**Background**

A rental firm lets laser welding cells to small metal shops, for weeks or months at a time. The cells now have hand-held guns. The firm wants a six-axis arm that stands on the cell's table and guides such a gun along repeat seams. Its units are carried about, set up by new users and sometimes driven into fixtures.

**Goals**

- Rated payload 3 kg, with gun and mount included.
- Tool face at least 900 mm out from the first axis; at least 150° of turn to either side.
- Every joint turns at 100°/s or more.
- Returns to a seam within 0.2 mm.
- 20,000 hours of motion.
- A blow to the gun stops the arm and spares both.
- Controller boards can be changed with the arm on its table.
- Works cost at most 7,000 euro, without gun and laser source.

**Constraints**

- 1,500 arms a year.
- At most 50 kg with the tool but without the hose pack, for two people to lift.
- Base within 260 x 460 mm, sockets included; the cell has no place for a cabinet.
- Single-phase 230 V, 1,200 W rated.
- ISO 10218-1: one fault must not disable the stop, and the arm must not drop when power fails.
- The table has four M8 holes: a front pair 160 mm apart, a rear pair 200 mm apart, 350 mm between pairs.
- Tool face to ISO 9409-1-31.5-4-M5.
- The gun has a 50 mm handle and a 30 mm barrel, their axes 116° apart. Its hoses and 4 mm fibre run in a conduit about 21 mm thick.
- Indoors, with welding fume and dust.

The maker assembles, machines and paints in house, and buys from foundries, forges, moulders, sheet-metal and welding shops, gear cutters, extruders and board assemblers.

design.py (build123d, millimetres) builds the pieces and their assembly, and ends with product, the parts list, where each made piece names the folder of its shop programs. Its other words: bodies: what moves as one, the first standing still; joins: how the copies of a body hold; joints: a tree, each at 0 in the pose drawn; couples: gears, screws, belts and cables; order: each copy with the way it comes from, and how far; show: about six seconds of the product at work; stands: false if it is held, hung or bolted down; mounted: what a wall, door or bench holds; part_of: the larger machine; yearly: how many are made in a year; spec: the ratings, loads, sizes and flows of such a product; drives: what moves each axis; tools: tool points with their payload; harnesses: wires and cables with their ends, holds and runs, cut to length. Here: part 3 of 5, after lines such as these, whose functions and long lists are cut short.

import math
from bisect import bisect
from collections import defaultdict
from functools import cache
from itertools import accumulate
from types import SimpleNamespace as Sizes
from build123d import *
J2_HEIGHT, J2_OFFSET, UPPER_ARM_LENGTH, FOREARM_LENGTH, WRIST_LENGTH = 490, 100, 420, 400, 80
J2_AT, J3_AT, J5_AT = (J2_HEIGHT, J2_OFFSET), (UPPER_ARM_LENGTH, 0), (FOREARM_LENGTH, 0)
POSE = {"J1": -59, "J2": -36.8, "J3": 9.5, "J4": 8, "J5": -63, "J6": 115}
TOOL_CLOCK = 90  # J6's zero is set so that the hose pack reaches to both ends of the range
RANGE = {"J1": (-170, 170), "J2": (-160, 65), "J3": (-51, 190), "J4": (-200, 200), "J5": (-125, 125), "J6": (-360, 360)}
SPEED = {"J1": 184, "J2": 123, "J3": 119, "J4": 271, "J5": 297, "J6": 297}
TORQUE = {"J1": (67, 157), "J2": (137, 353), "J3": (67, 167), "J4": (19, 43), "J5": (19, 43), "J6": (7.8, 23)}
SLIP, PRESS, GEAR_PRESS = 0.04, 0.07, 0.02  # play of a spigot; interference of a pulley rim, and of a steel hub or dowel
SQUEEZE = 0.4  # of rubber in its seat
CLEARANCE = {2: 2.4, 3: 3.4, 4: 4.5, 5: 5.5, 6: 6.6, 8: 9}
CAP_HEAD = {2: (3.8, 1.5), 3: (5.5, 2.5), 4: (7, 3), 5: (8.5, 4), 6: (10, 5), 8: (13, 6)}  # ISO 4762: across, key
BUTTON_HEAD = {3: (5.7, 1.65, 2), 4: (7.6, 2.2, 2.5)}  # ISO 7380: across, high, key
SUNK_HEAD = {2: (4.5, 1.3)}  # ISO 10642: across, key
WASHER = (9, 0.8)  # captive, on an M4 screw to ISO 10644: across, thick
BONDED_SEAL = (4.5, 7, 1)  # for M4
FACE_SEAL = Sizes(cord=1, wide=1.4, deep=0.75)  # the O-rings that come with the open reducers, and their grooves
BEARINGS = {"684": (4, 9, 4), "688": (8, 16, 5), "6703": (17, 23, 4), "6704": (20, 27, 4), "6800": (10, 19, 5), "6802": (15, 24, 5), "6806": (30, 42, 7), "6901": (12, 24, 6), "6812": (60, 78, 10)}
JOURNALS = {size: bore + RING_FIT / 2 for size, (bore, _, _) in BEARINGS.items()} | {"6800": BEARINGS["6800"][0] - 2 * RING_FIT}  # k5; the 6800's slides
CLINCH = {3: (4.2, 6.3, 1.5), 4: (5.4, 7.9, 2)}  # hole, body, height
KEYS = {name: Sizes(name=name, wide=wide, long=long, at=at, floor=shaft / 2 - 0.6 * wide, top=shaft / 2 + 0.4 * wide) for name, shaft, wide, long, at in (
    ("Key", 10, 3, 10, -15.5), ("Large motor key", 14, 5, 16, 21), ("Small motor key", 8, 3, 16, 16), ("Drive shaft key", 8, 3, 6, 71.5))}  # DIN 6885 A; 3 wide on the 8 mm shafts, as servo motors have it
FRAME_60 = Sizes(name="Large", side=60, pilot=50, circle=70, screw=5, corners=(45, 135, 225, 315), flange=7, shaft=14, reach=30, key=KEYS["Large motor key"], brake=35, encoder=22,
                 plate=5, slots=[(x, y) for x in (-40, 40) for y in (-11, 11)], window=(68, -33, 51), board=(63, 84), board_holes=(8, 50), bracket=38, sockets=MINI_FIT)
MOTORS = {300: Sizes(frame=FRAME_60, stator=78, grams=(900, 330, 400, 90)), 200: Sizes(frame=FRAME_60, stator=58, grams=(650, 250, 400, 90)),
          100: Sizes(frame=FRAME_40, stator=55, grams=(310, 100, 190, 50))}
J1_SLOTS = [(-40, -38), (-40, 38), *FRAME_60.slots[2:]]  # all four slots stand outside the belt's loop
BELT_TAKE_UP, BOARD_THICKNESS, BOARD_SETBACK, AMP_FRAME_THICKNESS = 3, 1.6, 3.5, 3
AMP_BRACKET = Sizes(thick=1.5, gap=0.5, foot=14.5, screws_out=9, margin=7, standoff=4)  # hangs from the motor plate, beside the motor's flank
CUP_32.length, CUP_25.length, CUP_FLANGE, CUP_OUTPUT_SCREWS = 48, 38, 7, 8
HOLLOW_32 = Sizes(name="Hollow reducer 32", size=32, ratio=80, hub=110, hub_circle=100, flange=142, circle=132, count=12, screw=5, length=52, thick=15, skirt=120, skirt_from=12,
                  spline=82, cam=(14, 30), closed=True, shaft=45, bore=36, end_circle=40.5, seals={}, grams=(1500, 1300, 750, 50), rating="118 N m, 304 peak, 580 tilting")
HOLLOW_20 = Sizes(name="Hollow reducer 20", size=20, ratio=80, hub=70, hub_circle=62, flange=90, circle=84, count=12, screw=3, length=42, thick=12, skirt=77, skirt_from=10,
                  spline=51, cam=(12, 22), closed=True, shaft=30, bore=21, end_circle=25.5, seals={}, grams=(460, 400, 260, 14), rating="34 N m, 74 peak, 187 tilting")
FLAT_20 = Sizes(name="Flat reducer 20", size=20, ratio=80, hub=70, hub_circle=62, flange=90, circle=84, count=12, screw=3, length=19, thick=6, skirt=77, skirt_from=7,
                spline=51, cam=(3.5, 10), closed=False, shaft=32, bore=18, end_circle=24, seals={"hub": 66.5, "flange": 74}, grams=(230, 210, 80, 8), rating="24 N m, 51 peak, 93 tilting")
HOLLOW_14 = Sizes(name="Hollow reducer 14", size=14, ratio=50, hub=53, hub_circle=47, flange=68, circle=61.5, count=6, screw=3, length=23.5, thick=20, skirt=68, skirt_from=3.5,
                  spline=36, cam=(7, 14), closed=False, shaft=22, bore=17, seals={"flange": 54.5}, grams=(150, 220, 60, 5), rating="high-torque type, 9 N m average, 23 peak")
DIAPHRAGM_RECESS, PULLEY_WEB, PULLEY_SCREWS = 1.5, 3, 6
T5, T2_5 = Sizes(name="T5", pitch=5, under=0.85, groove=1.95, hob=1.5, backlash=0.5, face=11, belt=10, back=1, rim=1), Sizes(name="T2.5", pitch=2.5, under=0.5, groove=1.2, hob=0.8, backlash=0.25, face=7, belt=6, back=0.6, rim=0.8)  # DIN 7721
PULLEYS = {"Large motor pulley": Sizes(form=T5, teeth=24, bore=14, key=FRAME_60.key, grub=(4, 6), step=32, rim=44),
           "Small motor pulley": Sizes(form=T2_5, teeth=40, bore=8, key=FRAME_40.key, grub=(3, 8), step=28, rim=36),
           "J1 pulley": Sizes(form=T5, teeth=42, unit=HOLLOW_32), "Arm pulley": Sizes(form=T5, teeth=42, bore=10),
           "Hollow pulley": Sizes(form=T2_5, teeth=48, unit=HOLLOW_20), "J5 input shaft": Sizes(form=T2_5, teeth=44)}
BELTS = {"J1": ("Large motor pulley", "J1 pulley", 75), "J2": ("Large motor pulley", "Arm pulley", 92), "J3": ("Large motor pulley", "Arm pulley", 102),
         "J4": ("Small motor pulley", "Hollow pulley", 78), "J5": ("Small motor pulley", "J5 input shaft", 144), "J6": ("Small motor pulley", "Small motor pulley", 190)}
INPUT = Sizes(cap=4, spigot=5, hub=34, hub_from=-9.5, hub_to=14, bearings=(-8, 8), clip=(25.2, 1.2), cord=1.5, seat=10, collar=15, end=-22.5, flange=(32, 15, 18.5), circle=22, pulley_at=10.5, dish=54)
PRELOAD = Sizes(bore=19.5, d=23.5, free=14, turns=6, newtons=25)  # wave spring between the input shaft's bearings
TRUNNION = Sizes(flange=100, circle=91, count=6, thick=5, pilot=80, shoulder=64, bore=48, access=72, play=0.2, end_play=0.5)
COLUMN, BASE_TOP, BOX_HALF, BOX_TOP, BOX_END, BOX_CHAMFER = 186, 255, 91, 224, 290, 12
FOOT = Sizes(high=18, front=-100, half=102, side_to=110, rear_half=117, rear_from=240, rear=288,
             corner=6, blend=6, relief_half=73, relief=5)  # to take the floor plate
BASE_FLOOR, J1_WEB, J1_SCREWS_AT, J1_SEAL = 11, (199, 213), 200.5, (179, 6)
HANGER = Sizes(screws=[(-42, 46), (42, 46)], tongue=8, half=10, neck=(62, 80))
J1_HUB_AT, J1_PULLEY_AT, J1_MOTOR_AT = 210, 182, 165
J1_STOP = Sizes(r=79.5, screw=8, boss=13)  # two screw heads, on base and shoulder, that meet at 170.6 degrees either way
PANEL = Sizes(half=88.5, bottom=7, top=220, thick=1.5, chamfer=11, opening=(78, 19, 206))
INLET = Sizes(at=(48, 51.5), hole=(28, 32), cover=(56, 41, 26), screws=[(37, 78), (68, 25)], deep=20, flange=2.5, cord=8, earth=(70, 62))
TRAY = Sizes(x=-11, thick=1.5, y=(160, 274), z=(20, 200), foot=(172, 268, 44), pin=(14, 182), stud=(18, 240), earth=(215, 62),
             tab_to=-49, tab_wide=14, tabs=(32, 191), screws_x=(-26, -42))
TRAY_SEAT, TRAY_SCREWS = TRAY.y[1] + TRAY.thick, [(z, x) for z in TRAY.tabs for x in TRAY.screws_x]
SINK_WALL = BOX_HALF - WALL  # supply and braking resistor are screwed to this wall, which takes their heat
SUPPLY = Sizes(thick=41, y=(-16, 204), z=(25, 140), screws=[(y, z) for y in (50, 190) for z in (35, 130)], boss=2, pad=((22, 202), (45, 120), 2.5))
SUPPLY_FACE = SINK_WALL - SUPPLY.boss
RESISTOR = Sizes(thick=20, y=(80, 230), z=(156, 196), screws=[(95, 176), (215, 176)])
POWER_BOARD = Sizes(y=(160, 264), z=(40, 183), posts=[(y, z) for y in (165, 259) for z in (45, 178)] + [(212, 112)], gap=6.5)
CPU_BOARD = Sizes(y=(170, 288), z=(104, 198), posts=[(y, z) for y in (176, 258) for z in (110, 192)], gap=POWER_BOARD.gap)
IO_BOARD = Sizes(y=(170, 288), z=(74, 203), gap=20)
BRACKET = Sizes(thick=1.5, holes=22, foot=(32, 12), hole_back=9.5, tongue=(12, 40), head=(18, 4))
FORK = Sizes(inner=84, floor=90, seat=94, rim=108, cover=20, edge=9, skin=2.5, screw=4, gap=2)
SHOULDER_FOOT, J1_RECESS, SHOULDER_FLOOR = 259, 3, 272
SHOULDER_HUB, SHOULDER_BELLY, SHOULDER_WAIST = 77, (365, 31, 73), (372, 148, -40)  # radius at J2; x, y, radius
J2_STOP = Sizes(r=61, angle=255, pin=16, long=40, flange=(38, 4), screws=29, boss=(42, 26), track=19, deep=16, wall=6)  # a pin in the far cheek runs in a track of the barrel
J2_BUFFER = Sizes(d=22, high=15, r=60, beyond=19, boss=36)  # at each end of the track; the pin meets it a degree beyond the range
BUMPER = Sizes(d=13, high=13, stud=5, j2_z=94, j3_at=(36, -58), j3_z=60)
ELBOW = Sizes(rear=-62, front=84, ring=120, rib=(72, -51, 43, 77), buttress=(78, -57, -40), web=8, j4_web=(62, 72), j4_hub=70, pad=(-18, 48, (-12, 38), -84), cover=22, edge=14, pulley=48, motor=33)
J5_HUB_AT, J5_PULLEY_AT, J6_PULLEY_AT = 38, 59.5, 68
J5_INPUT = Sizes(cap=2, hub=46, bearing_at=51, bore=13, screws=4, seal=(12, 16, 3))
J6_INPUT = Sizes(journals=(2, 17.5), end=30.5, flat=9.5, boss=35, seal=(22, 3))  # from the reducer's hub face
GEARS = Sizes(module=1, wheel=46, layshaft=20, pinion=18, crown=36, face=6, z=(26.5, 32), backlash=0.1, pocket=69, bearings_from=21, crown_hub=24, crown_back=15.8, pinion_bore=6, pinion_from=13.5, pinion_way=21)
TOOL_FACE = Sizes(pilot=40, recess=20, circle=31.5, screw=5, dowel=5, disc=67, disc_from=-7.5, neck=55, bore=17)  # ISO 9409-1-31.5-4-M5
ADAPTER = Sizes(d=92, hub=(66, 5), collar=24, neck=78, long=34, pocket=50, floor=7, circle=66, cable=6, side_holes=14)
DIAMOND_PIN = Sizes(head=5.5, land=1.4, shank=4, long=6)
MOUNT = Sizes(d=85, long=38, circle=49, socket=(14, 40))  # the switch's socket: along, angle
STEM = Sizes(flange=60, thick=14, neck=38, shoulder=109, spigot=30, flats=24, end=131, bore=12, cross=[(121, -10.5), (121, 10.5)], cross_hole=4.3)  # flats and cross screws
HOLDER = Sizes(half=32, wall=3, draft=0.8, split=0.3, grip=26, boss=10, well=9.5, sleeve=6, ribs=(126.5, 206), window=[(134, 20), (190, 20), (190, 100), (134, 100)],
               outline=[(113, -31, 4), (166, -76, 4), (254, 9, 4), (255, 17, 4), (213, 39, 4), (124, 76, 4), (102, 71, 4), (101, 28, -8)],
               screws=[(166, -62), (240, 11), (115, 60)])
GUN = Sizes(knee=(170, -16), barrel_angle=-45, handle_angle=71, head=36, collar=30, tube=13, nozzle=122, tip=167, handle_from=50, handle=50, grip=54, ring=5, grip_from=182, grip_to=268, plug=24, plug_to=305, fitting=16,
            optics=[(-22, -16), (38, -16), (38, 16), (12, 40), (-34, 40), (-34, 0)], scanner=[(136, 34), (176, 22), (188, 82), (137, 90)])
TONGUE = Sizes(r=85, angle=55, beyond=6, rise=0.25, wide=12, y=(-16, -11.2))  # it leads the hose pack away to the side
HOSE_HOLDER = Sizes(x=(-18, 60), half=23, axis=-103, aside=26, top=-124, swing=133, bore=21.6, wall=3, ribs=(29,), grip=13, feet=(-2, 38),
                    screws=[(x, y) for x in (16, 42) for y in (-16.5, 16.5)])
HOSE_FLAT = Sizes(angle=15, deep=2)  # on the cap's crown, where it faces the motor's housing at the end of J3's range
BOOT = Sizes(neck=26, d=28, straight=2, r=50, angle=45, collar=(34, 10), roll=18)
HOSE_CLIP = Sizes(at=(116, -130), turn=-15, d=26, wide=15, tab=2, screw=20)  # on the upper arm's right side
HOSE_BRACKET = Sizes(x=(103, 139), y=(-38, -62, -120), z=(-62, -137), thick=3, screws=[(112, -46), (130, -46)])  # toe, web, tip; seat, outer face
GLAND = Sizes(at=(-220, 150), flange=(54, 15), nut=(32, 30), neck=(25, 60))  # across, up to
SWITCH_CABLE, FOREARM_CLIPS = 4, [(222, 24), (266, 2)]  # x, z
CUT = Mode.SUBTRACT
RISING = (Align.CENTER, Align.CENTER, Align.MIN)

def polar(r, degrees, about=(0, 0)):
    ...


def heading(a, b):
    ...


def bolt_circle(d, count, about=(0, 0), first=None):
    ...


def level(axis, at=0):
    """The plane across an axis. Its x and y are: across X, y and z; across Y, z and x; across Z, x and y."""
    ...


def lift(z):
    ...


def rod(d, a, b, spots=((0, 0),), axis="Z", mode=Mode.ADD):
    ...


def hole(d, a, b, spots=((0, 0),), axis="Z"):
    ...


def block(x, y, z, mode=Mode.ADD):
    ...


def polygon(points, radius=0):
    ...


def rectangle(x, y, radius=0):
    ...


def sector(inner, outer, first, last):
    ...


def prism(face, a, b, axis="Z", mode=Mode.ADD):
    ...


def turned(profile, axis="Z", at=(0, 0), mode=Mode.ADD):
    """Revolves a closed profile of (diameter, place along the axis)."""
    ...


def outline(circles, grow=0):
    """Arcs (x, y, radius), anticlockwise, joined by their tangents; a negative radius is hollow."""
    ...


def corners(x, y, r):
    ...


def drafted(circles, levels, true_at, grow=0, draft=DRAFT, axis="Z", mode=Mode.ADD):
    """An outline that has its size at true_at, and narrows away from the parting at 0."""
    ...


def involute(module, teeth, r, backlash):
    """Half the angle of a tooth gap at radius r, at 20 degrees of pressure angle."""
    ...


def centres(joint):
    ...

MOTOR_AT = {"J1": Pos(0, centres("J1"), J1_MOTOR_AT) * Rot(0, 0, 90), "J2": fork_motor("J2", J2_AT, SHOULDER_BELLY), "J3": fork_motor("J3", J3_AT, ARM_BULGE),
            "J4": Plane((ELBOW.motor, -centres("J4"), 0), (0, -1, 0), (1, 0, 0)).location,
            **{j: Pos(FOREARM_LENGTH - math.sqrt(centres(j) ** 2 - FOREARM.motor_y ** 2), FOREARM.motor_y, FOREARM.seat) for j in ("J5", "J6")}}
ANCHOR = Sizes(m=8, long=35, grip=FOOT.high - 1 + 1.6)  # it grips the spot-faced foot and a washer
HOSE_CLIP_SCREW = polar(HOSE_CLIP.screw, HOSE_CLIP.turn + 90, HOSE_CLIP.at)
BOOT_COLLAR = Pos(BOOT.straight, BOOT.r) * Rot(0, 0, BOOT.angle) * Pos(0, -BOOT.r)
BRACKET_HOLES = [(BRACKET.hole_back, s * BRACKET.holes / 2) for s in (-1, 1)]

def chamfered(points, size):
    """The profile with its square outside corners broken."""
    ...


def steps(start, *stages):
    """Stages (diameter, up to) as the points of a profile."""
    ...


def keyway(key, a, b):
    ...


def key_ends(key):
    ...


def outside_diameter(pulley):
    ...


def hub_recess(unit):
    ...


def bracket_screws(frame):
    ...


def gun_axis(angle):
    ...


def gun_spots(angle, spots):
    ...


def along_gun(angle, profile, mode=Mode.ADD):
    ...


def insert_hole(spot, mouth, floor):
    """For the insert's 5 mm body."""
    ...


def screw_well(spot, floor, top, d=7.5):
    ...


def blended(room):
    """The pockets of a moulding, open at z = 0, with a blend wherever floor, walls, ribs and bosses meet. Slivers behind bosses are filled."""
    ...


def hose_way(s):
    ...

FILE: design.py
def hose_clamp(high, swing, s):
    """One ribbed half, with the hose along X; s: the side that it bends to."""
    h, shell = HOSE_HOLDER, corners(HOSE_HOLDER.x, (-HOSE_HOLDER.half, HOSE_HOLDER.half), 7)
    flat = Plane(lift(h.axis) * Rot(0, HOSE_FLAT.angle, 0) * lift(swing - HOSE_FLAT.deep))
    with BuildPart() as room:
        drafted(shell, (0, high - h.wall), 0, -h.wall)
        for x in h.ribs:
            prism(polygon([(0, x - 1), (0, x + 1), (high, x + 1.3), (high, x - 1.3)]), -h.half, h.half, "Y", CUT)
        for spot in h.screws:
            turned([(0, 0), (10, 0), (11, high), (0, high)], at=spot, mode=CUT)
        add(blended(room.part), mode=Mode.REPLACE)
        rod(2 * (swing - h.wall), -h.half, h.half, [(h.axis, 0)], "Y", Mode.INTERSECT)
        split(bisect_by=flat.offset(-h.wall), keep=Keep.BOTTOM)
    drafted(shell, (0, high), 0)
    rod(2 * swing, -h.half - 1, h.half + 1, [(h.axis, 0)], "Y", Mode.INTERSECT)
    split(bisect_by=flat, keep=Keep.BOTTOM)
    add(room.part, mode=CUT)
    add(hose_way(s), mode=CUT)
    split(bisect_by=level("Z", HOLDER.split))  # the halves stay apart, so that the screws squeeze hose and boot


def make_hose_saddle():
    h, high = HOSE_HOLDER, ELBOW.pad[3] - HOSE_HOLDER.axis
    with BuildPart() as saddle:
        hose_clamp(high, 2 * h.swing, 1)
        hole(CLEARANCE[4], 0, high, [(x, 0) for x in h.feet])
        for spot in h.screws:
            insert_hole(spot, HOLDER.split, high - h.wall)
    return saddle.part


def make_hose_cap():
    h, high = HOSE_HOLDER, HOSE_HOLDER.axis - HOSE_HOLDER.top
    with BuildPart() as cap:
        hose_clamp(high, h.swing, -1)  # crowned to pass through the upper arm's fork
        for spot in h.screws:
            screw_well(spot, h.grip, high)
    return cap.part


# ================================================================ standard parts
def hexagon(across):
    return polygon([polar(across / math.sqrt(3), 60 * k) for k in range(6)])


def shank(m, long):
    tip = min(0.12 * m, 0.6)
    return [(0, -long), (m - 2 * tip, -long), (m, tip - long), (m, 0)]

def make_screw(kind, m, long):
    with BuildPart() as screw:
        if kind == "Cap":
            across, key = CAP_HEAD[m]
            turned([*shank(m, long), (across, 0), (across, 0.9 * m), (0.9 * across, m), (0, m)])
            prism(hexagon(key), 0.45 * m, m, mode=CUT)
        elif kind == "Washer":
            (across, key), (d, thick) = CAP_HEAD[m], WASHER
            turned([*shank(m, long - thick), (d, 0), (d, thick), (across, thick), (across, thick + 0.9 * m), (0.9 * across, thick + m), (0, thick + m)])
            prism(hexagon(key), thick + 0.45 * m, thick + m, mode=CUT)
        elif kind == "Button":
            across, high, key = BUTTON_HEAD[m]
            turned([*shank(m, long), (across, 0), (across, 0.15 * high), (0.9 * across, 0.4 * high), (0.42 * across, high), (0, high)])
            prism(hexagon(key), 0.4 * high, high, mode=CUT)
        elif kind == "Countersunk":
            across, key = SUNK_HEAD[m]
            turned([*shank(m, long)[:-1], (m, (m - across) / 2), (across, 0), (0, 0)])
            prism(hexagon(key), -0.4 * m, 0, mode=CUT)
        else:
            turned([*shank(m, long), (0, 0)])
            prism(hexagon(m / 2), -min(0.39 * long, 0.6 * m), 0, mode=CUT)
    return screw.part


def ring(bore, d, high, edge=0):
    with BuildPart() as part:
        turned(chamfered([(bore, 0), (d, 0), (d, high), (bore, high)], edge))
    return part.part


def make_bearing_ring(size, inner):
    """The row of balls is drawn as a ridge of the inner ring, in the outer ring's raceway."""
    bore, d, wide = BEARINGS[size]
    seat_d, race, ball = (bore if inner else d), bore + 0.32 * (d - bore) + (0 if inner else 0.1), 0.1 * (d - bore)
    with BuildPart() as part:
        add(ring(*sorted((seat_d, race)), wide, 0.21))
        turned([(race, wide / 2 - ball), (race + 2 * ball, wide / 2), (race, wide / 2 + ball), (race - ball, wide / 2)], mode=Mode.ADD if inner else CUT)
    return part.part


def make_clinch_nut(m):
    with BuildPart() as nut:
        turned([(m, -0.9), *steps(-0.9, (CLINCH[m][0], 0), CLINCH[m][1:]), (m, CLINCH[m][2])])
    return nut.part


def make_insert():
    with BuildPart() as insert:
        turned([(4, -8), (5, -8), (5, 0), (4, 0)])
    return insert.part


def make_stud():
    with BuildPart() as stud:
        turned([(0, 0), (4, 0), (4, 7.5), (3, 8), (0, 8)])
    return stud.part


def make_nut(m, across, high):
    with BuildPart() as nut:
        prism(hexagon(across), 0, high)
        hole(m, 0, high)
    return nut.part


def make_cable_bush(d, long):
    with BuildPart() as bush:
        turned([(SWITCH_CABLE, 0), *steps(0, (d + SQUEEZE, long), (d + 3, long + 2)), (SWITCH_CABLE, long + 2)])
    return bush.part


def make_gap_pad():
    y, z, thick = SUPPLY.pad
    with BuildPart() as gap_pad:
        block((SINK_WALL - thick, SINK_WALL), y, z)
    return gap_pad.part


def make_dowel(long):
    with BuildPart() as pin:
        rod(TOOL_FACE.dowel, 0, long)
        chamfer(pin.edges().filter_by(GeomType.CIRCLE), 0.5)
    return pin.part


def make_diamond_pin():
    """Its head bears only along the bolt circle, so it doesn't fight the pilot. Its shoulder and the flange's blind hole shut it in."""
    r, head, land = TOOL_FACE.dowel / 2, DIAMOND_PIN.head, DIAMOND_PIN.land
    with BuildPart() as pin:
        rod(2 * r, -head, 0)
        rod(DIAMOND_PIN.shank + GEAR_PRESS, 0, DIAMOND_PIN.long)
        rims = pin.edges().filter_by(GeomType.CIRCLE).sort_by(Axis.Z)
        chamfer([rims[0], rims[-1]], 0.5)
        for s in (-1, 1):
            prism(polygon([(s * land / 2, -r), (s * 2 * r, -r), (s * 2 * r, r), (s * land / 2, r), (s * 0.8 * r, 0)]), -head, 0, mode=CUT)
    return pin.part


def make_hexagon_spacer(long):
    with BuildPart() as spacer:
        prism(hexagon(5.5), 0, long)
        rod(3, -6, 0)
        hole(3, long - 7, long)
    return spacer.part


def make_key(key):
    with BuildPart() as bar:
        prism(outline([(*end, key.wide / 2) for end in key_ends(key)]), key.floor, key.top, "X")
    return bar.part


def make_circlip(bore, d, thick):
    with BuildPart() as clip:
        add(ring(bore, d, thick))
        block((0, d), (-3, 3), (0, thick), CUT)
    return clip.part


def make_wave_spring():
    """Crest to crest, drawn 0.2 into the ring that it presses on; its waves are drawn straight"""
    p, high = PRELOAD, INPUT.bearings[1] - INPUT.bearings[0] - BEARINGS["6901"][2] - INPUT.clip[1] + 0.2
    rise, half = high / p.turns, 0.29 * p.bore
    with BuildPart() as spring:
        add(ring(p.bore, p.d, high))
        gap = polygon([(-half, 0), (0, 0.25 - rise), (half, 0), (0, rise - 0.25)])
        for k in range(p.turns + 1):
            for across in (0, 90):
                extrude(lift(k * rise) * Rot(0, 0, 45 * k + across) * (level("X") * gap), p.d, both=True, mode=CUT)
    return spring.part


def make_o_ring(bore, cord):
    with BuildPart() as seal:
        Torus((bore + cord) / 2, cord / 2)
    return seal.part


def make_lip_seal(shaft, d, wide):
    lip = shaft - SQUEEZE
    with BuildPart() as seal:
        turned([(lip + 1.5, 0), (d + SQUEEZE, 0), (d + SQUEEZE, wide), (lip + 2.5, wide), (lip, wide / 2), (lip, wide / 4)])
    return seal.part


def make_buffer():
    with BuildPart() as buffer:
        rod(J2_BUFFER.d, 0, J2_BUFFER.high)
        chamfer(buffer.edges().filter_by(GeomType.CIRCLE), 1)
    return buffer.part


def make_hose_boot():
    b, bore, wall = BOOT, HOSE_HOLDER.bore, HOSE_HOLDER.wall
    with BuildPart() as collar:
        turned([(bore, 0), *steps(0, b.collar), (bore, b.collar[1])], "X")
        chamfer(collar.edges().filter_by(GeomType.CIRCLE).group_by(SortBy.RADIUS)[-1], 1)
    with BuildPart() as boot:
        turned([(bore, -2 * wall), *steps(-2 * wall, (b.neck + 3, -wall - 0.4), (b.neck + SQUEEZE, 0), (b.d, b.straight)), (bore, b.straight)], "X")
        revolve(boot.faces().sort_by(Axis.X)[-1], Axis((b.straight, b.r, 0), (0, 0, 1)), b.angle)
        add(BOOT_COLLAR * collar.part)
    return boot.part


def make_hose_clip():
    c = HOSE_CLIP
    with BuildPart() as clip:
        prism(rectangle((-c.wide / 2, c.wide / 2), (-c.wide / 2, c.screw), 3), 0, c.tab)
        rod(c.d, -c.wide / 2, c.wide / 2, [(c.screw, c.d / 2)], "X")
        hole(HOSE_HOLDER.bore, -c.wide / 2, c.wide / 2, [(c.screw, c.d / 2)], "X")
        hole(CLEARANCE[4], 0, c.tab)
    return clip.part


def make_table_gland():
    """One half: it closes round a hose pack that has its plugs on."""
    bore = HOSE_HOLDER.bore
    with BuildPart() as gland:
        turned([(bore, 0), *steps(0, GLAND.flange, GLAND.nut, GLAND.neck), (bore, GLAND.neck[1])])
        rims = gland.edges().filter_by(GeomType.CIRCLE).filter_by(lambda e: e.radius > GLAND.neck[0] / 2 + 1 and e.center().Z > 1)
        fillet(rims, 3)
        split(bisect_by=Plane.XZ, keep=Keep.BOTTOM)
    return gland.part


def make_j1_seal():
    (d, deep), top, lip = J1_SEAL, BASE_TOP, SHOULDER_FOOT + 1.5 * SQUEEZE
    with BuildPart() as seal:
        turned([(d - 6, top - deep), (d + 2 * SQUEEZE, top - deep), (d + 2 * SQUEEZE, top), (d + 3, top), (d + 3, top + 1.5), (d - 1, top + 1.5), (d + 3, lip), (d, lip), (d - 6, top + 1)])
    return seal.part


def make_bumper():
    """The elbow's meets the J3 dog. The shoulder's serves the optional adjustable stop; J2's fixed stop is in the far cheek."""
    with BuildPart() as bumper:
        rod(BUMPER.d, 0, BUMPER.high)
        fillet(bumper.edges().sort_by(Axis.Z)[-1], 3)
        rod(BUMPER.stud, -6, 0)
    return bumper.part


# ================================================================ motors, reducers, belts and bevel gears
def motor_body(frame, a, b):
    prism(rectangle(*[(-frame.side / 2, frame.side / 2)] * 2), a, b)
    near = frame.circle / math.sqrt(8) - CAP_HEAD[frame.screw][0] / 2 - 0.5
    for k in range(4):
        prism(Rot(0, 0, 90 * k) * rectangle((near, near + 20), (near, near + 20), 4), a, b, mode=CUT)


def make_motor_stator(watts):
    long, f = MOTORS[watts].stator, MOTORS[watts].frame
    with BuildPart() as stator:
        motor_body(f, -long, -f.flange)
        prism(rectangle(*[(-f.side / 2, f.side / 2)] * 2, 3), -f.flange, 0)
        rod(f.pilot, 0, 2.5)
        hole(f.shaft + 0.1, -long, 3)
        hole(f.side / 2 + 1, 5 - long, -9)
        hole(CLEARANCE[f.screw], -f.flange, 0, [polar(f.circle / 2, a) for a in f.corners])
    return stator.part


def make_motor_rotor(watts):
    long, f = MOTORS[watts].stator, MOTORS[watts].frame
    with BuildPart() as rotor:
        rod(f.shaft, -long - f.brake, f.reach)
        rod(f.side / 2, 6 - long, -10)
        rod(0.6 * f.side, -long - 7, -long - 3)  # brake disc
        rod(f.shaft + 6, -long - f.brake - 8, -long - f.brake - 3)  # the encoder's central gear
        rod(6, -long - f.brake - 3, -long - f.brake)
        add(make_key(f.key), mode=CUT)
    return rotor.part


def make_motor_brake(watts):
    long, f = MOTORS[watts].stator, MOTORS[watts].frame
    with BuildPart() as brake:
        motor_body(f, -long - f.brake, -long)
        hole(f.shaft + 1, -long - f.brake, -long)
        hole(0.6 * f.side + 1, -long - 7.2, -long - 2.8)
    return brake.part


def make_motor_encoder(watts):
    f = MOTORS[watts].frame
    top = -MOTORS[watts].stator - f.brake
    with BuildPart() as encoder:
        motor_body(f, top - f.encoder, top)
        hole(0.65 * f.side, top - f.encoder + 3, top)
    return encoder.part


def raceway(d, z, half, mode=Mode.ADD):
    turned([(d - 2 * half, z), (d, z - half), (d + 2 * half, z), (d, z + half)], mode=mode)


def make_cup_part(cup, part):
    """A cup-type strain wave unit; its flange lies on z = 0 and its output faces down."""
    face, race, seal = -cup.length, (cup.output, 14 - cup.length, cup.size / 7), [(cup.output + 0.1, 3.5 - cup.length), (cup.output + 10, 3.5 - cup.length), (cup.output + 10, 8 - cup.length), (cup.output + 0.1, 8 - cup.length)]
    with BuildPart() as unit:
        if part == "circular spline":
            turned([*steps(face + 3.5, (cup.pilot, 0), (cup.flange, CUP_FLANGE)), *steps(face + 3.5, (cup.output + 0.1, 1), (cup.spigot, CUP_FLANGE))[::-1]])
            hole(CLEARANCE[cup.screw], 0, CUP_FLANGE, bolt_circle(cup.circle, cup.count))
            raceway(*race, CUT)
            turned(seal, mode=CUT)
        elif part == "flexspline":
            turned([(0, face), (cup.output, face), (cup.output, -3), (cup.output - 2, -3), (cup.output - 2, face + 21), (cup.output - 14, face + 21), (cup.output - 14, face + 14), (0, face + 14)])
            raceway(*race[:2], race[2] + 0.05, CUT)
            hole(cup.out_screw, face, face + 12, bolt_circle(cup.out_circle, CUP_OUTPUT_SCREWS))
        elif part == "wave generator":
            low, top = CUP_FLANGE + INPUT.end - 0.5, CUP_FLANGE + INPUT.bearings[0]
            turned([(INPUT.seat, low), *steps(low, (24, -14), (cup.output - 2.2, -4), (15, top)), (INPUT.seat, top)])
            keyway(KEYS["Key"], low, top)
        elif part == "crossed rollers":
            raceway(*race)
        else:
            turned(seal)
    return unit.part


def make_hollow_part(u, part):
    """A hat-type strain wave unit; its hub's face lies on z = 0 and its flange is on top. A closed one has end plates with input bearings and seals."""
    race, lid = (u.hub, (u.skirt_from + u.length - 3) / 2 + 1, min(u.size / 8, u.thick / 3)), u.length - (9 if u.closed else 2.5)
    with BuildPart() as unit:
        if part == "circular spline":
            bore = steps(0, (hub_recess(u), 2), *[(u.shaft + 0.1, u.cam[0] - 2)] * u.closed, (u.spline + 0.2, lid - 0.5))
            turned([(u.hub, 0), (u.hub, lid - 0.5), *bore[::-1]])
            hole(u.screw, 0, 2 * u.screw + 1.5, bolt_circle(u.hub_circle, u.count))
            raceway(*race[:2], race[2] + 0.05, CUT)
        elif part == "flexspline":
            outside = steps(u.skirt_from, (u.skirt, u.length - u.thick), (u.flange, u.length)) if u.skirt < u.flange else steps(u.skirt_from, (u.flange, u.length))
            top = [(u.shaft + 0.1, u.length)] if u.closed else [(u.spline - 1.6, lid + 0.5), (u.hub - 4, u.length - DIAPHRAGM_RECESS), (u.hub, u.length)]
            turned([*outside, *steps(u.skirt_from, (u.hub + 0.1, lid), *top)[::-1]])
            turned([(u.spline - 1.6, u.cam[0] - 0.5), (u.spline, u.cam[0] - 0.5), (u.spline, lid), (u.spline - 1.6, lid)])
            hole(CLEARANCE[u.screw], 0, u.length, bolt_circle(u.circle, u.count))
            raceway(*race, CUT)
        else:
            raceway(*race)
        for face, bore in u.seals.items():
            d, z, s = bore + FACE_SEAL.cord, u.length * (face == "flange"), FACE_SEAL
            turned([(d - s.wide, z - s.deep), (d + s.wide, z - s.deep), (d + s.wide, z + s.deep), (d - s.wide, z + s.deep)], mode=CUT)
    return unit.part


def make_hollow_input(u, end):
    """The wave generator of a closed unit on its hollow shaft, which stands out to z = end and is tapped there."""
    with BuildPart() as shaft:
        rod(u.shaft - SLIP / 2, end, u.length - 0.5)
        rod(u.spline - 1.8, *u.cam)
        hole(u.bore, end, u.length)
        hole(3, end, end + 6, bolt_circle(u.end_circle, PULLEY_SCREWS))
    return shaft.part


def make_j5_generator():
    u, top = FLAT_20, J5_INPUT.bearing_at - J5_HUB_AT
    with BuildPart() as generator:
        turned([(u.bore, u.cam[0]), *steps(u.cam[0], (u.spline - 1.8, u.cam[1]), (u.shaft, top)), (u.bore, top)])
        hole(CLEARANCE[3], 0, top, bolt_circle(u.end_circle, J5_INPUT.screws))
    return generator.part


def make_j6_generator():
    u, i, (journal, _, wide) = HOLLOW_14, J6_INPUT, BEARINGS["6704"]
    front, rear = i.journals
    with BuildPart() as shaft:
        outside = steps(front, (JOURNALS["6704"], front + wide), (u.shaft, u.cam[0]), (u.spline - 1.8, u.cam[1]), (u.shaft, rear), (JOURNALS["6704"], i.end))
        turned(chamfered([(u.bore, front), *outside, (u.bore, i.end)], 0.31))
        block((i.flat, journal), (-journal, journal), (rear + wide, i.end), CUT)
    return shaft.part


def make_belt(joint):
    small, large, _ = BELTS[joint]
    form, wheels = PULLEYS[small].form, [(0, 0, outside_diameter(small) / 2), (centres(joint), 0, outside_diameter(large) / 2)]
    lean, low = math.degrees(math.asin((wheels[1][2] - wheels[0][2]) / wheels[1][0])), (form.face - form.belt) / 2
    with BuildPart() as belt:
        prism(outline(wheels, form.back) - outline(wheels), low, low + form.belt)
        teeth = [k * form.pitch for k in range(3, int(wheels[1][0] / form.pitch) - 2)]  # teeth on the free spans only
        with Locations(*[Rot(0, 0, s * lean) * Pos(x, s * (wheels[0][2] - form.pitch / 10), low) for s in (-1, 1) for x in teeth]):
            Box(0.42 * form.pitch, 0.28 * form.pitch, form.belt, align=RISING)
    return belt.part


def bevel_teeth(teeth, mate, first):
    """Straight bevel teeth about Z, their apex at the origin. Gives the root cone's small and large end as (diameter, z)."""
    m, cone = GEARS.module, math.atan2(teeth, mate)
    reach, virtual = m * math.hypot(teeth, mate) / 2, teeth / math.cos(cone)
    small, pitch = 1 - GEARS.face / reach, m * virtual / 2
    on_back = lambda high, y: Vector(m * teeth / 2 + high * math.cos(cone), y, m * mate / 2 - high * math.sin(cone))
    flank = [polar(pitch + h * m, 180 / virtual - involute(m, virtual, pitch + h * m, GEARS.backlash)) for h in (-1.6, -0.5, 0, 0.5, 1)]
    tooth = [on_back(x - pitch, y) for x, y in flank] + [on_back(x - pitch, -y) for x, y in flank[::-1]]
    solid = Solid.make_loft([Wire.make_polygon([p * f for p in tooth]) for f in (small + 0.01, 0.99)], ruled=True)
    add([Rot(0, 0, 360 * (k + first) / teeth) * solid for k in range(teeth)])
    root = on_back(-1.25 * m, 0)
    return [(2 * root.X * f, root.Z * f) for f in (small, 1)]


def make_bevel_pinion():
    g = GEARS
    with BuildPart() as pinion:
        toe, heel = bevel_teeth(g.pinion, g.crown, 0.5)
        turned([(0, g.pinion_from), (toe[0] - 2, g.pinion_from), toe, heel, (14, heel[1] + 0.5), (14, g.bearings_from), (0, g.bearings_from)])
        hole(g.pinion_bore, 0, g.bearings_from)
        block((g.pinion_bore / 2 - 0.5, g.pinion_bore / 2), (-2, 2), (g.pinion_from, g.bearings_from - 1))
    return pinion.part


def make_bevel_wheel():
    g, bore = GEARS, JOURNALS["6704"] - GEAR_PRESS
    with BuildPart() as wheel:
        toe, heel = bevel_teeth(g.crown, g.pinion, 0)
        turned([(bore, toe[1]), toe, heel, (heel[0] - 1, heel[1] + 2), *steps(heel[1] + 2, (g.crown_hub, g.crown_back - 1.5), (HOLLOW_14.shaft, g.crown_back)), (bore, g.crown_back)])
        block((J6_INPUT.flat, bore / 2 + 0.2), (-3.5, 3.5), (toe[1], g.crown_back - 1))
    return wheel.part


# ================================================================ electrical units
def make_power_supply():
    with BuildPart() as supply:
        block((SUPPLY_FACE - SUPPLY.thick, SUPPLY_FACE), SUPPLY.y, SUPPLY.z)
        chamfer(supply.edges().filter_by(Axis.Y), 2)
        hole(4, SUPPLY_FACE - 7, SUPPLY_FACE, SUPPLY.screws, "X")
    return supply.part


def make_braking_resistor():
    with BuildPart() as resistor:
        block((SINK_WALL - RESISTOR.thick, SINK_WALL), RESISTOR.y, RESISTOR.z)
        chamfer(resistor.edges().filter_by(Axis.Y).group_by(Axis.X)[0], 4)
        hole(4, SINK_WALL - 7, SINK_WALL, RESISTOR.screws, "X")
    return resistor.part


def plug_nose(play=0):
    return polygon([(x + math.copysign(play, x), y + math.copysign(play, y)) for x, y in ((-6, -12), (2, -12), (6, -8), (6, 8), (2, 12), (-6, 12))])


def make_mains_inlet():
    wide, high = INLET.hole
    with BuildPart() as inlet:
        prism(rectangle((0.1 - high / 2, high / 2 - 0.1), (0.1 - wide / 2, wide / 2 - 0.1), 1), -INLET.deep, 0)
        prism(rectangle((-2 - high / 2, high / 2 + 2), (-2 - wide / 2, wide / 2 + 2), 2), 0, INLET.flange)
        prism(polygon([(0.2 - wide / 2, -7), (wide / 2 - 0.2, -7), (wide / 2 + 0.5, -PANEL.thick), (-wide / 2 - 0.5, -PANEL.thick)]), -4, 4, "X")
        prism(plug_nose(0.1), -12.5, INLET.flange, mode=CUT)
    return inlet.part


def make_mains_plug():  # angled; the inlet cover keeps it in
    top, cord_at = INLET.cover[2] - 2.5, INLET.flange + INLET.cord / 2 + 2.5
    with BuildPart() as plug:
        prism(rectangle((-12, 12), (-15, 15), 3), INLET.flange, top)
        chamfer(plug.edges().group_by(Axis.Z)[-1], 1.5)
        prism(plug_nose(), -12, INLET.flange)
        rod(INLET.cord + 4, -INLET.cover[1] / 2, -12, [(0, cord_at)], "X")
        hole(INLET.cord, -INLET.cover[1] / 2, -6, [(0, cord_at)], "X")
    return plug.part


def make_pendant_socket():
    with BuildPart() as socket:
        turned([(0, -18), *steps(-18, (18, -4), (27, -PANEL.thick), (20, 11)), (16, 11), (16, 7), (0, 7)])
        hole(1.2, 2, 7, bolt_circle(11, 10) + bolt_circle(5, 4))
    return socket.part


def make_cord_clip(cord):
    with BuildPart() as clip:
        block((-14, 5), (-5, 5), (0, 2))
        rod(cord + 2.4, -5, 5, [(cord / 2 + 1.2, -14)], "Y")
        hole(cord, -5, 5, [(cord / 2 + 1.2, -14)], "Y")
        hole(CLEARANCE[3], 0, 2)
    return clip.part


# ================================================================ breakaway mount and welding gun
def make_breakaway_mount():
    a, end = ADAPTER, ADAPTER.long + MOUNT.long
    with BuildPart() as mount:
        turned(chamfered([(0, a.long - 2), *steps(a.long - 2, (a.pocket - SLIP, a.long), (MOUNT.d, end - 10), (MOUNT.d - 4, end - 8), (MOUNT.d - 1, end)), (STEM.spigot, end), (STEM.spigot, end - 3), (0, end - 3)], 1.5))
        hole(CLEARANCE[5], a.long, end, bolt_circle(a.circle, 4))
        hole(9.5, end - 12, end, bolt_circle(a.circle, 4))
        hole(4, end - 8, end, bolt_circle(MOUNT.circle, 4))
        hole(4, end - 8, end, bolt_circle(MOUNT.d, 16))
    return mount.part


GRIP_SCREWS = [gun_axis(GUN.handle_angle).location * Rot(0, 0, a) * Pos(GUN.grip / 2 - 2, 0, GUN.grip_to - 16) * level("X").location for a in (25, 145, 265)]
GUN_FITTINGS = {"gas fitting": gun_axis(GUN.handle_angle).location * Pos(10, 18, GUN.grip_to),
                "wire fitting": Pos(*GUN.knee) * Rot(0, 0, GUN.barrel_angle) * Plane((GUN.nozzle + 2, 27, 0), (0, 0, 1), (-10, 16, 0)).location}


def make_hose_fitting():
    with BuildPart() as fitting:
        prism(hexagon(7), 0, GUN.fitting / 2)
        rod(6.5, 0, GUN.fitting)
        hole(2, 0, GUN.fitting)
    return fitting.part


def hose_tongue():
    """The hose pack is tied to its end."""
    t, half = TONGUE, TONGUE.wide / 2
    with BuildPart() as tongue:
        block((-half, half), t.y, (GUN.grip_to - 5, GUN.plug_to))
        prism(Pos(GUN.plug_to, -t.r) * sector(t.r - half, t.r + half, 90 - t.angle - t.beyond, 90), *t.y, "Y")
    return tongue.part


def make_gun_part(part):
    g, barrel, handle = GUN, GUN.barrel_angle, GUN.handle_angle
    beside = lambda angle, points: polygon(gun_spots(angle, points), 1.5)
    with BuildPart() as gun:
        if part == "head":
            prism(polygon(g.scanner, 4), -g.head / 2, g.head / 2)
            prism(beside(barrel, g.optics), -g.head / 2, g.head / 2)
            along_gun(handle, steps(g.handle_from, (g.handle, g.grip_from)), CUT)
        elif part == "handle":
            along_gun(handle, steps(g.handle_from, (g.handle, g.grip_from)))
        elif part == "ring":
            along_gun(handle, steps(g.grip_from, (g.grip - 2, g.grip_from + g.ring)))
        elif part == "grip":
            along_gun(handle, [(g.grip - 2, g.grip_from + g.ring), (g.grip, g.grip_from + g.ring + 1), (g.grip, g.grip_to - 3), (g.grip - 6, g.grip_to), *steps(g.grip_to, (g.plug + 6, g.grip_to + 20), (g.plug, g.plug_to))])
            add(gun_axis(handle).location * hose_tongue())
            add([at * Solid.make_cylinder(d / 2, 10, level("Z", -deep)) for at in GRIP_SCREWS for d, deep in ((6.5, 0), (3, 7))], mode=CUT)
        elif part in GUN_FITTINGS:
            add(GUN_FITTINGS[part] * make_hose_fitting())
        elif part == "trigger":
            prism(beside(handle, [(92, -20), (96, -42), (112, -42), (120, -20)]), -5, 5)
            along_gun(handle, steps(g.handle_from, (g.handle, g.grip_from)), CUT)
        elif part == "barrel":
            along_gun(barrel, steps(38, (g.collar, 66), (g.collar - 4, 69), (g.collar, 80), (g.tube + 6, 85), (g.tube, g.nozzle)))
        elif part == "nozzle":
            along_gun(barrel, [(g.tube + 4, g.nozzle), (g.tube + 4, g.nozzle + 14), (g.tube + 1, g.nozzle + 24), (5, g.tip)])
        else:
            prism(beside(barrel, [(g.nozzle - 10, 0), (g.nozzle, 0), (g.nozzle + 2, 12), (g.nozzle + 22, 18), (g.nozzle + 10, 32), (g.nozzle - 6, 22)]), -4, 4)
            along_gun(barrel, steps(90, (g.tube, g.nozzle), (g.tube + 4, g.tip)), CUT)
        if part in ("barrel", "nozzle"):
            along_gun(barrel, [(10, 38), (3, g.tip)], CUT)
    return gun.part


SHOULDER_AT = Rot(0, 0, POSE["J1"]) * Plane((0, 0, 0), (0, 0, 1), (1, 0, 0)).location
UPPER_ARM_AT = SHOULDER_AT * Pos(*J2_AT) * Rot(0, 0, -POSE["J2"])
ELBOW_AT = UPPER_ARM_AT * Pos(*J3_AT) * Rot(0, 0, 90 - POSE["J3"])
FOREARM_AT = ELBOW_AT * Rot(POSE["J4"], 0, 0)
WRIST_AT = FOREARM_AT * Pos(*J5_AT) * Rot(0, 0, -POSE["J5"])
TOOL_AT = WRIST_AT * Pos(WRIST_LENGTH, 0) * Rot(POSE["J6"] - TOOL_CLOCK, 0, 0)
SADDLE_AT = ELBOW_AT * Pos(0, HOSE_HOLDER.axis, HOSE_HOLDER.aside) * Rot(-90, 0, 0)
BOOT_AT = SADDLE_AT * Pos(HOSE_HOLDER.x[1], 0) * Rot(BOOT.roll, 0, 0)
HOSE_CLIP_AT = UPPER_ARM_AT * Pos(*HOSE_CLIP_SCREW, HOSE_BRACKET.z[1]) * Rot(0, 0, HOSE_CLIP.turn) * Rot(180, 0, 0)
ALONG_X, ALONG_Y, OVER = level("X").location, level("Y").location, Rot(180, 0, 0)
PANEL_AT = ALONG_Y * Pos(0, 0, BOX_END + PANEL.thick)
TABLE = lift(ANCHOR.long - ANCHOR.grip)  # all frames stand on the table's face; the assembly's zero is level with the anchor bolts' tips

# ================================================================ every copy: its place, its body, and its step in the order
PLACES, BODIES, SCREWS = defaultdict(list), defaultdict(list), {}
JOINS, JOINTS, COUPLES, DRIVES, BENCHES, UNITS = [], [], [], [], [[]], {}


def point(frame, *local):
    return list((frame * Pos(*local)).position)


def site(frame, *local):
    return point(TABLE * frame, *local)


def way(frame, *local):
    return list((frame * Pos(*local)).position - frame.position)


def place(name, body, at):
    PLACES[name].append(at)
    BODIES[body].append(f"{name}-{len(PLACES[name])}")
    return BODIES[body][-1]


def step(copies, frame=None, side=(0, 0, 1), travel=60, **how):
    BENCHES[-1].append({"put": copies, **({"from": way(frame, *side), "travel": travel} if frame is not None and BENCHES[-1] else {}), **how})
    return copies


def put(name, body, at, side=(0, 0, 1), travel=60, join=None):
    copy = step([place(name, body, at)], at, side, travel)[0]
    if join:
        JOINS.append([copy, *join])
    return copy


def put_each(name, body, face, spots, travel=40, under=False, join=None):
    """A copy on each spot of a face; under: from its other side."""
    copies = step([place(name, body, face * Pos(*spot) * (OVER if under else Pos())) for spot in spots], face, (0, 0, -1 if under else 1), travel)
    JOINS.extend([copy, *join] for copy in copies if join)
    return copies


def screw(kind, m, long, body, face, spots=((0, 0),), under=False, deep=0):
    """Set screws, and the screws of motors, reducers, pulleys and the tool, go in with threadlocker."""
    SCREWS[name := f"{kind} screw M{m}x{long}"] = kind, m, long
    return put_each(name, body, face, spots, long + 25 + deep, under)


def begin():
    BENCHES.append([])


def fit_group(name, frame, side=(0, 0, 1), travel=120):
    built = BENCHES.pop()
    BENCHES[-1].append({"group": name, "steps": built})
    step([f"@{name}"], frame, side, travel)


def fit_bearing(size, inner_body, outer_body, at, side=(0, 0, 1)):
    return step([place(f"Bearing {size} inner ring", inner_body, at), place(f"Bearing {size} outer ring", outer_body, at)], at, side, 50)


def press_on(shaft, *bearing):
    """A bearing that is tight on its shaft, and slides in its housing."""
    JOINS.append([fit_bearing(*bearing)[0], shaft, "press"])


def hinge(name, on, moves, at, side=(0, 0, 1)):
    limits = {"range": [end - POSE[name] for end in RANGE[name]]} if name in RANGE else {}
    JOINTS.append({"name": name, "type": "hinge", "on": on, "moves": moves, "at": site(at, 0, 0, 0), "axis": way(at, *side), **limits})


def fit_keyed_pulley(name, key, body, shaft_at, along, rims=False):
    p, at = PULLEYS[name], shaft_at * lift(along)
    put(key.name, body, shaft_at, (1, 0, 0), 20)
    if rims:
        begin()
    wheel = put(name, body, at)
    if rims:
        rim = name.replace("motor pulley", "pulley rim")
        put(rim, body, at * lift(-p.form.rim), (0, 0, -1), 20, (wheel, "press"))
        put(rim, body, at * lift(p.form.face), (0, 0, 1), 20, (wheel, "press"))
        fit_group(f"{body} pulley", at, travel=50)
    screw("Set", *p.grub, body, at * Pos(key.top + p.grub[1], 0, p.form.face / 2) * ALONG_X)
    return wheel


def fit_hollow_pulley(name, body, at):
    wheel = put(name, body, at, (0, 0, -1))
    screw("Cap", 3, 8, body, at, bolt_circle(PULLEYS[name].unit.end_circle, PULLEY_SCREWS), under=True)
    return wheel


def fit_motor(joint, watts, body, link, pulley_at, driven, axis_at, hangs=False, follows=None):
    """Builds a motor unit on the bench, sets it into its link, and lays its belt."""
    f, at, rotor_body, name = MOTORS[watts].frame, link * MOTOR_AT[joint], f"{joint} motor", f"Motor {watts} W"
    plate, slots = ("J1 motor plate", J1_SLOTS) if joint == "J1" else (f"{f.name} motor plate", f.slots)
    begin()
    stator, _, encoder, rotor = step([*(place(f"{name} {part}", body, at) for part in ("stator", "brake", "encoder")), place(f"{name} rotor", rotor_body, at)])
    put(plate, body, at)
    screw("Cap", f.screw, f.flange + f.plate, body, at * lift(-f.flange), [polar(f.circle / 2, a) for a in f.corners], under=True)
    wheel = fit_keyed_pulley(BELTS[joint][0], f.key, rotor_body, at, pulley_at, rims=True)
    flank, holes = at * Plane((0, f.side / 2 + AMP_BRACKET.gap, 0), (1, 0, 0), (0, 1, 0)).location, [(0, y) for y in f.board_holes]
    bed = flank * Pos(0, BOARD_SETBACK, AMP_BRACKET.thick)
    begin()
    bracket = put(f"{f.name} amplifier bracket", body, flank)
    JOINS.extend([post, bracket, "press"] for post in step([place("Amplifier standoff", body, bed * Pos(*spot, -AMP_BRACKET.thick)) for spot in holes], flank, (0, 0, -1)))
    fit_group(f"{joint} amplifier bracket", flank, travel=40)
    screw("Button", 3, 6, body, at * lift(-AMP_BRACKET.thick), bracket_screws(f), under=True)
    put(f"{f.name} amplifier frame", body, bed)
    board = put(f"{f.name} amplifier", body, bed * lift(AMP_FRAME_THICKNESS))
    screw("Button", 3, 6, body, bed * lift(AMP_FRAME_THICKNESS + BOARD_THICKNESS), holes)
    fit_group(f"{joint} motor unit", at, (0, 0, -1 if hangs else 1), 220)
    screw("Cap", 4, 2 + 2 * f.plate, body, at * lift(0 if hangs else f.plate), slots, under=hangs)
    toward = tuple((at.inverse() * axis_at).position)
    # The belt is endless: it is slipped on with the motor slid forward, then tensioned in the plate's slots
    belt = step([place(f"{joint} belt", body, at * lift(pulley_at) * Rot(0, 0, heading((0, 0), toward)))], in_place="wound")[0]
    hinge(rotor_body, body, rotor_body, at)
    COUPLES.append({"follows": rotor_body, "drive": follows or f"{joint} input", "between": [wheel, driven], "belt": belt})
    DRIVES.append({"joint": joint, "by": [stator, rotor], "rated": TORQUE[joint][0], "peak": TORQUE[joint][1], "speed": SPEED[joint], "brake": True, **({"with": "J5"} if joint == "J6" else {})})
    UNITS[joint] = Sizes(at=at, board=board, stator=stator, encoder=encoder, watts=watts)


def reduce(joint, on, at, ratio, generator, flexspline, side=(0, 0, 1)):
    hinge(f"{joint} input", on, f"{joint} input", at, side)
    COUPLES.append({"follows": f"{joint} input", "drive": joint, "ratio": ratio, "between": [generator, flexspline], "unit": True})


def fit_hollow(u, hub_body, hub_at, flange_body, flange_at, side, *generator):
    return step([place(f"{u.name} crossed rollers", flange_body, flange_at), place(f"{u.name} circular spline", hub_body, hub_at),
                 place(f"{u.name} flexspline", flange_body, flange_at), *generator], flange_at, side, 110)[1:]


def fit_face_seal(u, face, body, hub_at):
    sunk = FACE_SEAL.deep - FACE_SEAL.cord / 2
    put(f"{u.name} {face} seal", body, hub_at * (lift(u.length - sunk) if face == "flange" else lift(sunk) * OVER), travel=20)


def sealed_screw(kind, m, long, body, face, spots, under=False):
    put_each("Bonded seal", body, face, spots, under=under)
    screw(kind, m, long, body, face * lift(-BONDED_SEAL[2] if under else BONDED_SEAL[2]), spots, under)

def build_fork_joint(joint, cup, web, watts, fork, fork_at, axis_at, limb, limb_at, buffers=()):
    """A barrel between two cheeks: the reducer and its belt on the left, the trunnion and the harness on the right."""
    axis, name, spin, i = fork_at * Pos(*axis_at), f"Reducer {cup.size}", f"{joint} input", INPUT
    unit, cap_at, down = axis * lift(FORK.seat), axis * lift(FORK.seat + CUP_FLANGE), (0, 0, -1)
    hinge(joint, fork, limb, axis, down)
    if buffers:
        begin()
    link = put(limb.capitalize(), limb, limb_at, (1, 0, 0), 220)
    if buffers:
        put_each("Stop buffer", limb, limb_at * lift(FORK.gap - FORK.inner + J2_STOP.deep), buffers, under=True, join=(link, "press"))
        fit_group(limb, limb_at, (1, 0, 0), 220)
    *_, flexspline = step([*(place(f"{name} {part}", fork, unit) for part in ("circular spline", "crossed rollers", "lip seal")), place(f"{name} flexspline", limb, limb_at * lift(FORK.seat))], unit, travel=90)

    begin()
    cap = put(f"{joint} input cap", fork, cap_at)
    clip_at = cap_at * lift(i.bearings[0] + BEARINGS["6901"][2])
    fixed = fit_bearing("6901", spin, fork, cap_at * lift(i.bearings[0]))
    put("Circlip", fork, clip_at, travel=30, join=(cap, "snap"))
    put("Wave spring", fork, clip_at * lift(i.clip[1]), travel=30)
    put(f"{joint} cap seal", fork, cap_at * lift(-2.3), down, 30)
    begin()
    shaft = put("Input shaft", spin, cap_at)
    sliding = fit_bearing("6901", spin, fork, cap_at * lift(i.bearings[1]), down)
    put("Bearing spacer", spin, cap_at, down)
    fit_group(f"{joint} input shaft", cap_at, travel=60)  # pressed home with the fixed bearing's inner ring on a tube
    JOINS.extend([[fixed[0], shaft, "press"], [fixed[1], cap, "press"], [sliding[0], shaft, "press"]])
    put("Key", spin, cap_at, (1, 0, 0), 80)
    generator = put(f"{name} wave generator", spin, unit, down)
    put("End washer", spin, cap_at * lift(i.end - 1.5), down)
    screw("Cap", 4, 8, spin, cap_at * lift(i.end - 1.5), under=True)
    wheel = put("Arm pulley", spin, cap_at * lift(i.pulley_at))
    screw("Button", 3, 6, spin, cap_at * lift(i.flange[2] + PULLEY_WEB), bolt_circle(i.circle, 4))
    fit_group(f"{joint} input", unit, travel=70)
    screw("Cap", cup.screw, 20, fork, cap_at * lift(i.cap), bolt_circle(cup.circle, cup.count))
    screw("Cap", cup.out_screw, 2 * web, limb, limb_at * lift(FORK.seat - cup.length - web), bolt_circle(cup.out_circle, CUP_OUTPUT_SCREWS), under=True, deep=130)
    begin()
    trunnion = put("Trunnion", fork, axis * lift(-FORK.seat))
    inner, outer = fit_bearing("6812", fork, limb, axis * lift(FORK.gap - FORK.inner))
    fit_group(f"{joint} trunnion", axis, down, 60)
    screw("Cap", 4, 14, fork, axis * lift(-FORK.seat - TRUNNION.thick), bolt_circle(TRUNNION.circle, TRUNNION.count), under=True)
    JOINS.extend([[inner, trunnion, "press"], [outer, link, "glue"]])  # a sliding fit, in medium-strength retaining compound
    reduce(joint, fork, unit, cup.ratio, generator, flexspline)
    fit_motor(joint, watts, fork, fork_at, CUP_FLANGE + i.pulley_at, wheel, axis)

    UNITS[joint].brackets = {}
    for s in (-1, 1):
        foot = UNITS[joint].at * Pos(s * (FRAME_60.slots[-1][0] - BRACKET.hole_back), 0, -2 * FORK.seat - BRACKET.thick) * Rot(0, 0, 90 - 90 * s)
        UNITS[joint].brackets[s] = put("Cable bracket", fork, foot, down, 80)
        screw("Button", 4, 8, fork, foot, BRACKET_HOLES, under=True)


def fit_earth_stud(sheet, at):
    put("Earth stud", "base", at, (0, 0, -1), join=(sheet, "press"))
    put("Earth nut", "base", at * lift(PANEL.thick), travel=15)


def build_controller():
    web, inside = ALONG_X * lift(TRAY.x), ALONG_X * lift(TRAY.x + TRAY.thick)
    from_rear = [[-12, 0, 0], [0, 320, 0]]
    JOINS.append([*step([place("Gap pad", "base", Pos())], path=from_rear), "Base-1", "glue"])
    for name, unit, long in (("Power supply", SUPPLY, 12), ("Braking resistor", RESISTOR, 10)):
        step([place(name, "base", Pos())], path=from_rear)
        screw("Button", 4, long, "base", ALONG_X * lift(BOX_HALF), unit.screws)
    begin()
    tray = put("Controller tray", "base", Pos())
    fit_earth_stud(tray, Pos(*TRAY.stud, TRAY.z[0]))
    put_each("Clinch nut M4", "base", web, [TRAY.earth], under=True, join=(tray, "press"))
    for face, board, turn_over, side in ((inside, POWER_BOARD, OVER, 1), (web, CPU_BOARD, Pos(), -1)):
        JOINS.extend([post, tray, "press"] for post in step([place("Short standoff", "base", face * Pos(*spot) * turn_over) for spot in board.posts], web, (0, 0, side)))
    UNITS["earth"] = screw("Button", 4, 6, "base", inside, [TRAY.earth])[0]
    back = Plane((TRAY.x - POWER_BOARD.gap, 0, 0), (0, 0, 1), (-1, 0, 0)).location
    put("Power board", "base", back, travel=80)
    screw("Button", 3, 6, "base", web * lift(-POWER_BOARD.gap - BOARD_THICKNESS), POWER_BOARD.posts, under=True)
    put("Processor board", "base", inside * lift(CPU_BOARD.gap))
    top = inside * lift(CPU_BOARD.gap + BOARD_THICKNESS)
    put_each("Board spacer", "base", top, CPU_BOARD.posts)
    put("IO board", "base", top * lift(IO_BOARD.gap))
    screw("Button", 3, 6, "base", top * lift(IO_BOARD.gap + BOARD_THICKNESS), CPU_BOARD.posts)
    fit_group("controller", Pos(), (0, 1, 0), 320)
    screw("Button", 4, 8, "base", ALONG_Y * lift(TRAY_SEAT + TRAY.thick), TRAY_SCREWS)


def build_j1():
    u, hub, flange = HOLLOW_32, lift(J1_HUB_AT), SHOULDER_AT * ALONG_X * lift(J1_HUB_AT)
    base = put("Base", "base", Pos())
    put("J1 dust seal", "base", Pos(), join=(base, "press"))
    put("Tray pin", "base", Pos(*TRAY.pin, FOOT.relief), (0, 0, -1), join=(base, "press"))
    screw("Cap", J1_STOP.screw, 12, "base", lift(BASE_TOP - J1_SEAL[1]), [(0, J1_STOP.r)])
    hinge("J1", "base", "shoulder", hub)
    begin()
    put("Shoulder", "shoulder", SHOULDER_AT)
    put("J1 cable sleeve", "shoulder", flange * lift(u.length), (0, 0, -1))
    _, flexspline, generator = fit_hollow(u, "base", hub, "shoulder", flange, (0, 0, -1), place("J1 wave generator", "J1 input", hub))
    screw("Cap", u.screw, 25, "shoulder", flange * lift(u.length - u.thick), bolt_circle(u.circle, u.count), under=True)
    wheel = fit_hollow_pulley("J1 pulley", "J1 input", lift(J1_PULLEY_AT))
    screw("Cap", J1_STOP.screw, 12, "shoulder", SHOULDER_AT * ALONG_X * lift(SHOULDER_FOOT), [(J1_STOP.r, 0)], under=True)
    put("Stop bumper", "shoulder", SHOULDER_AT * ALONG_X * Pos(J2_OFFSET, BUMPER.j2_z, J2_HEIGHT + SHOULDER_HUB - 0.5))
    fit_group("shoulder", hub)
    screw("Cap", u.screw, 20, "base", lift(J1_SCREWS_AT), bolt_circle(u.hub_circle, u.count), under=True)
    reduce("J1", "base", hub, -u.ratio, generator, flexspline)
    fit_motor("J1", 300, "base", Pos(), J1_PULLEY_AT - J1_MOTOR_AT, wheel, hub, hangs=True)
    put("Harness hanger", "base", Pos(), (0, 0, -1), 220)
    screw("Button", 4, 8, "base", lift(J1_MOTOR_AT + FRAME_60.plate - BRACKET.thick), HANGER.screws, under=True)
    build_controller()


def build_j4():
    u, hub, flange = HOLLOW_20, ELBOW_AT * ALONG_X * lift(ELBOW.j4_hub), FOREARM_AT * ALONG_X * lift(ELBOW.j4_hub)
    hinge("J4", "elbow", "forearm", hub)
    begin()
    put("Forearm", "forearm", FOREARM_AT)
    put("J4 cable sleeve", "forearm", flange * lift(u.length), (0, 0, -1))
    _, flexspline, generator = fit_hollow(u, "elbow", hub, "forearm", flange, (0, 0, -1), place("J4 wave generator", "J4 input", hub))
    screw("Cap", u.screw, 20, "forearm", flange * lift(u.length - u.thick), bolt_circle(u.circle, u.count), under=True)
    wheel = fit_hollow_pulley("Hollow pulley", "J4 input", hub * lift(ELBOW.pulley - ELBOW.j4_hub))
    fit_group("forearm", hub, travel=80)
    screw("Cap", u.screw, 14, "elbow", hub * lift(ELBOW.j4_web[0] - ELBOW.j4_hub), bolt_circle(u.hub_circle, u.count), under=True)
    reduce("J4", "elbow", hub, -u.ratio, generator, flexspline)
    fit_motor("J4", 100, "elbow", ELBOW_AT, ELBOW.pulley - ELBOW.motor, wheel, hub, hangs=True)
    put("Stop bumper", "elbow", ELBOW_AT * Pos(*BUMPER.j3_at, BUMPER.j3_z))


def build_j5_input(axis):
    u, i, spin, down = FLAT_20, J5_INPUT, "J5 input", (0, 0, -1)
    top = axis * lift(J5_PULLEY_AT + T2_5.face)
    begin()
    cap = put("J5 input cap", "forearm", axis)
    inner, outer = fit_bearing("6806", spin, "forearm", axis * lift(i.bearing_at), down)
    begin()
    shaft = put("J5 input shaft", spin, top * OVER)
    put("Drive shaft seal", spin, top * lift(-BEARINGS["6800"][2] - 0.5 - i.seal[2]), travel=30, join=(shaft, "press"))
    drive_ring, drive_seat = fit_bearing("6800", "J6 drive shaft", spin, top * lift(-BEARINGS["6800"][2]))
    fit_group("J5 input shaft", axis, travel=60)
    JOINS.extend([[inner, shaft, "press"], [outer, cap, "press"], [drive_seat, shaft, "press"]])
    generator = put("J5 wave generator", spin, axis * lift(J5_HUB_AT), down)
    screw("Cap", 3, 16, spin, axis * lift(J5_HUB_AT + u.cam[0]), bolt_circle(u.end_circle, i.screws), under=True)
    press_on(shaft, "6703", spin, "wrist", axis * lift(J5_HUB_AT - BEARINGS["6703"][2]), down)
    fit_group(spin, axis, travel=60)
    screw("Cap", u.screw, 12, "forearm", axis * lift(J5_HUB_AT + u.length + i.cap), bolt_circle(u.circle, u.count))
    return shaft, generator, drive_ring
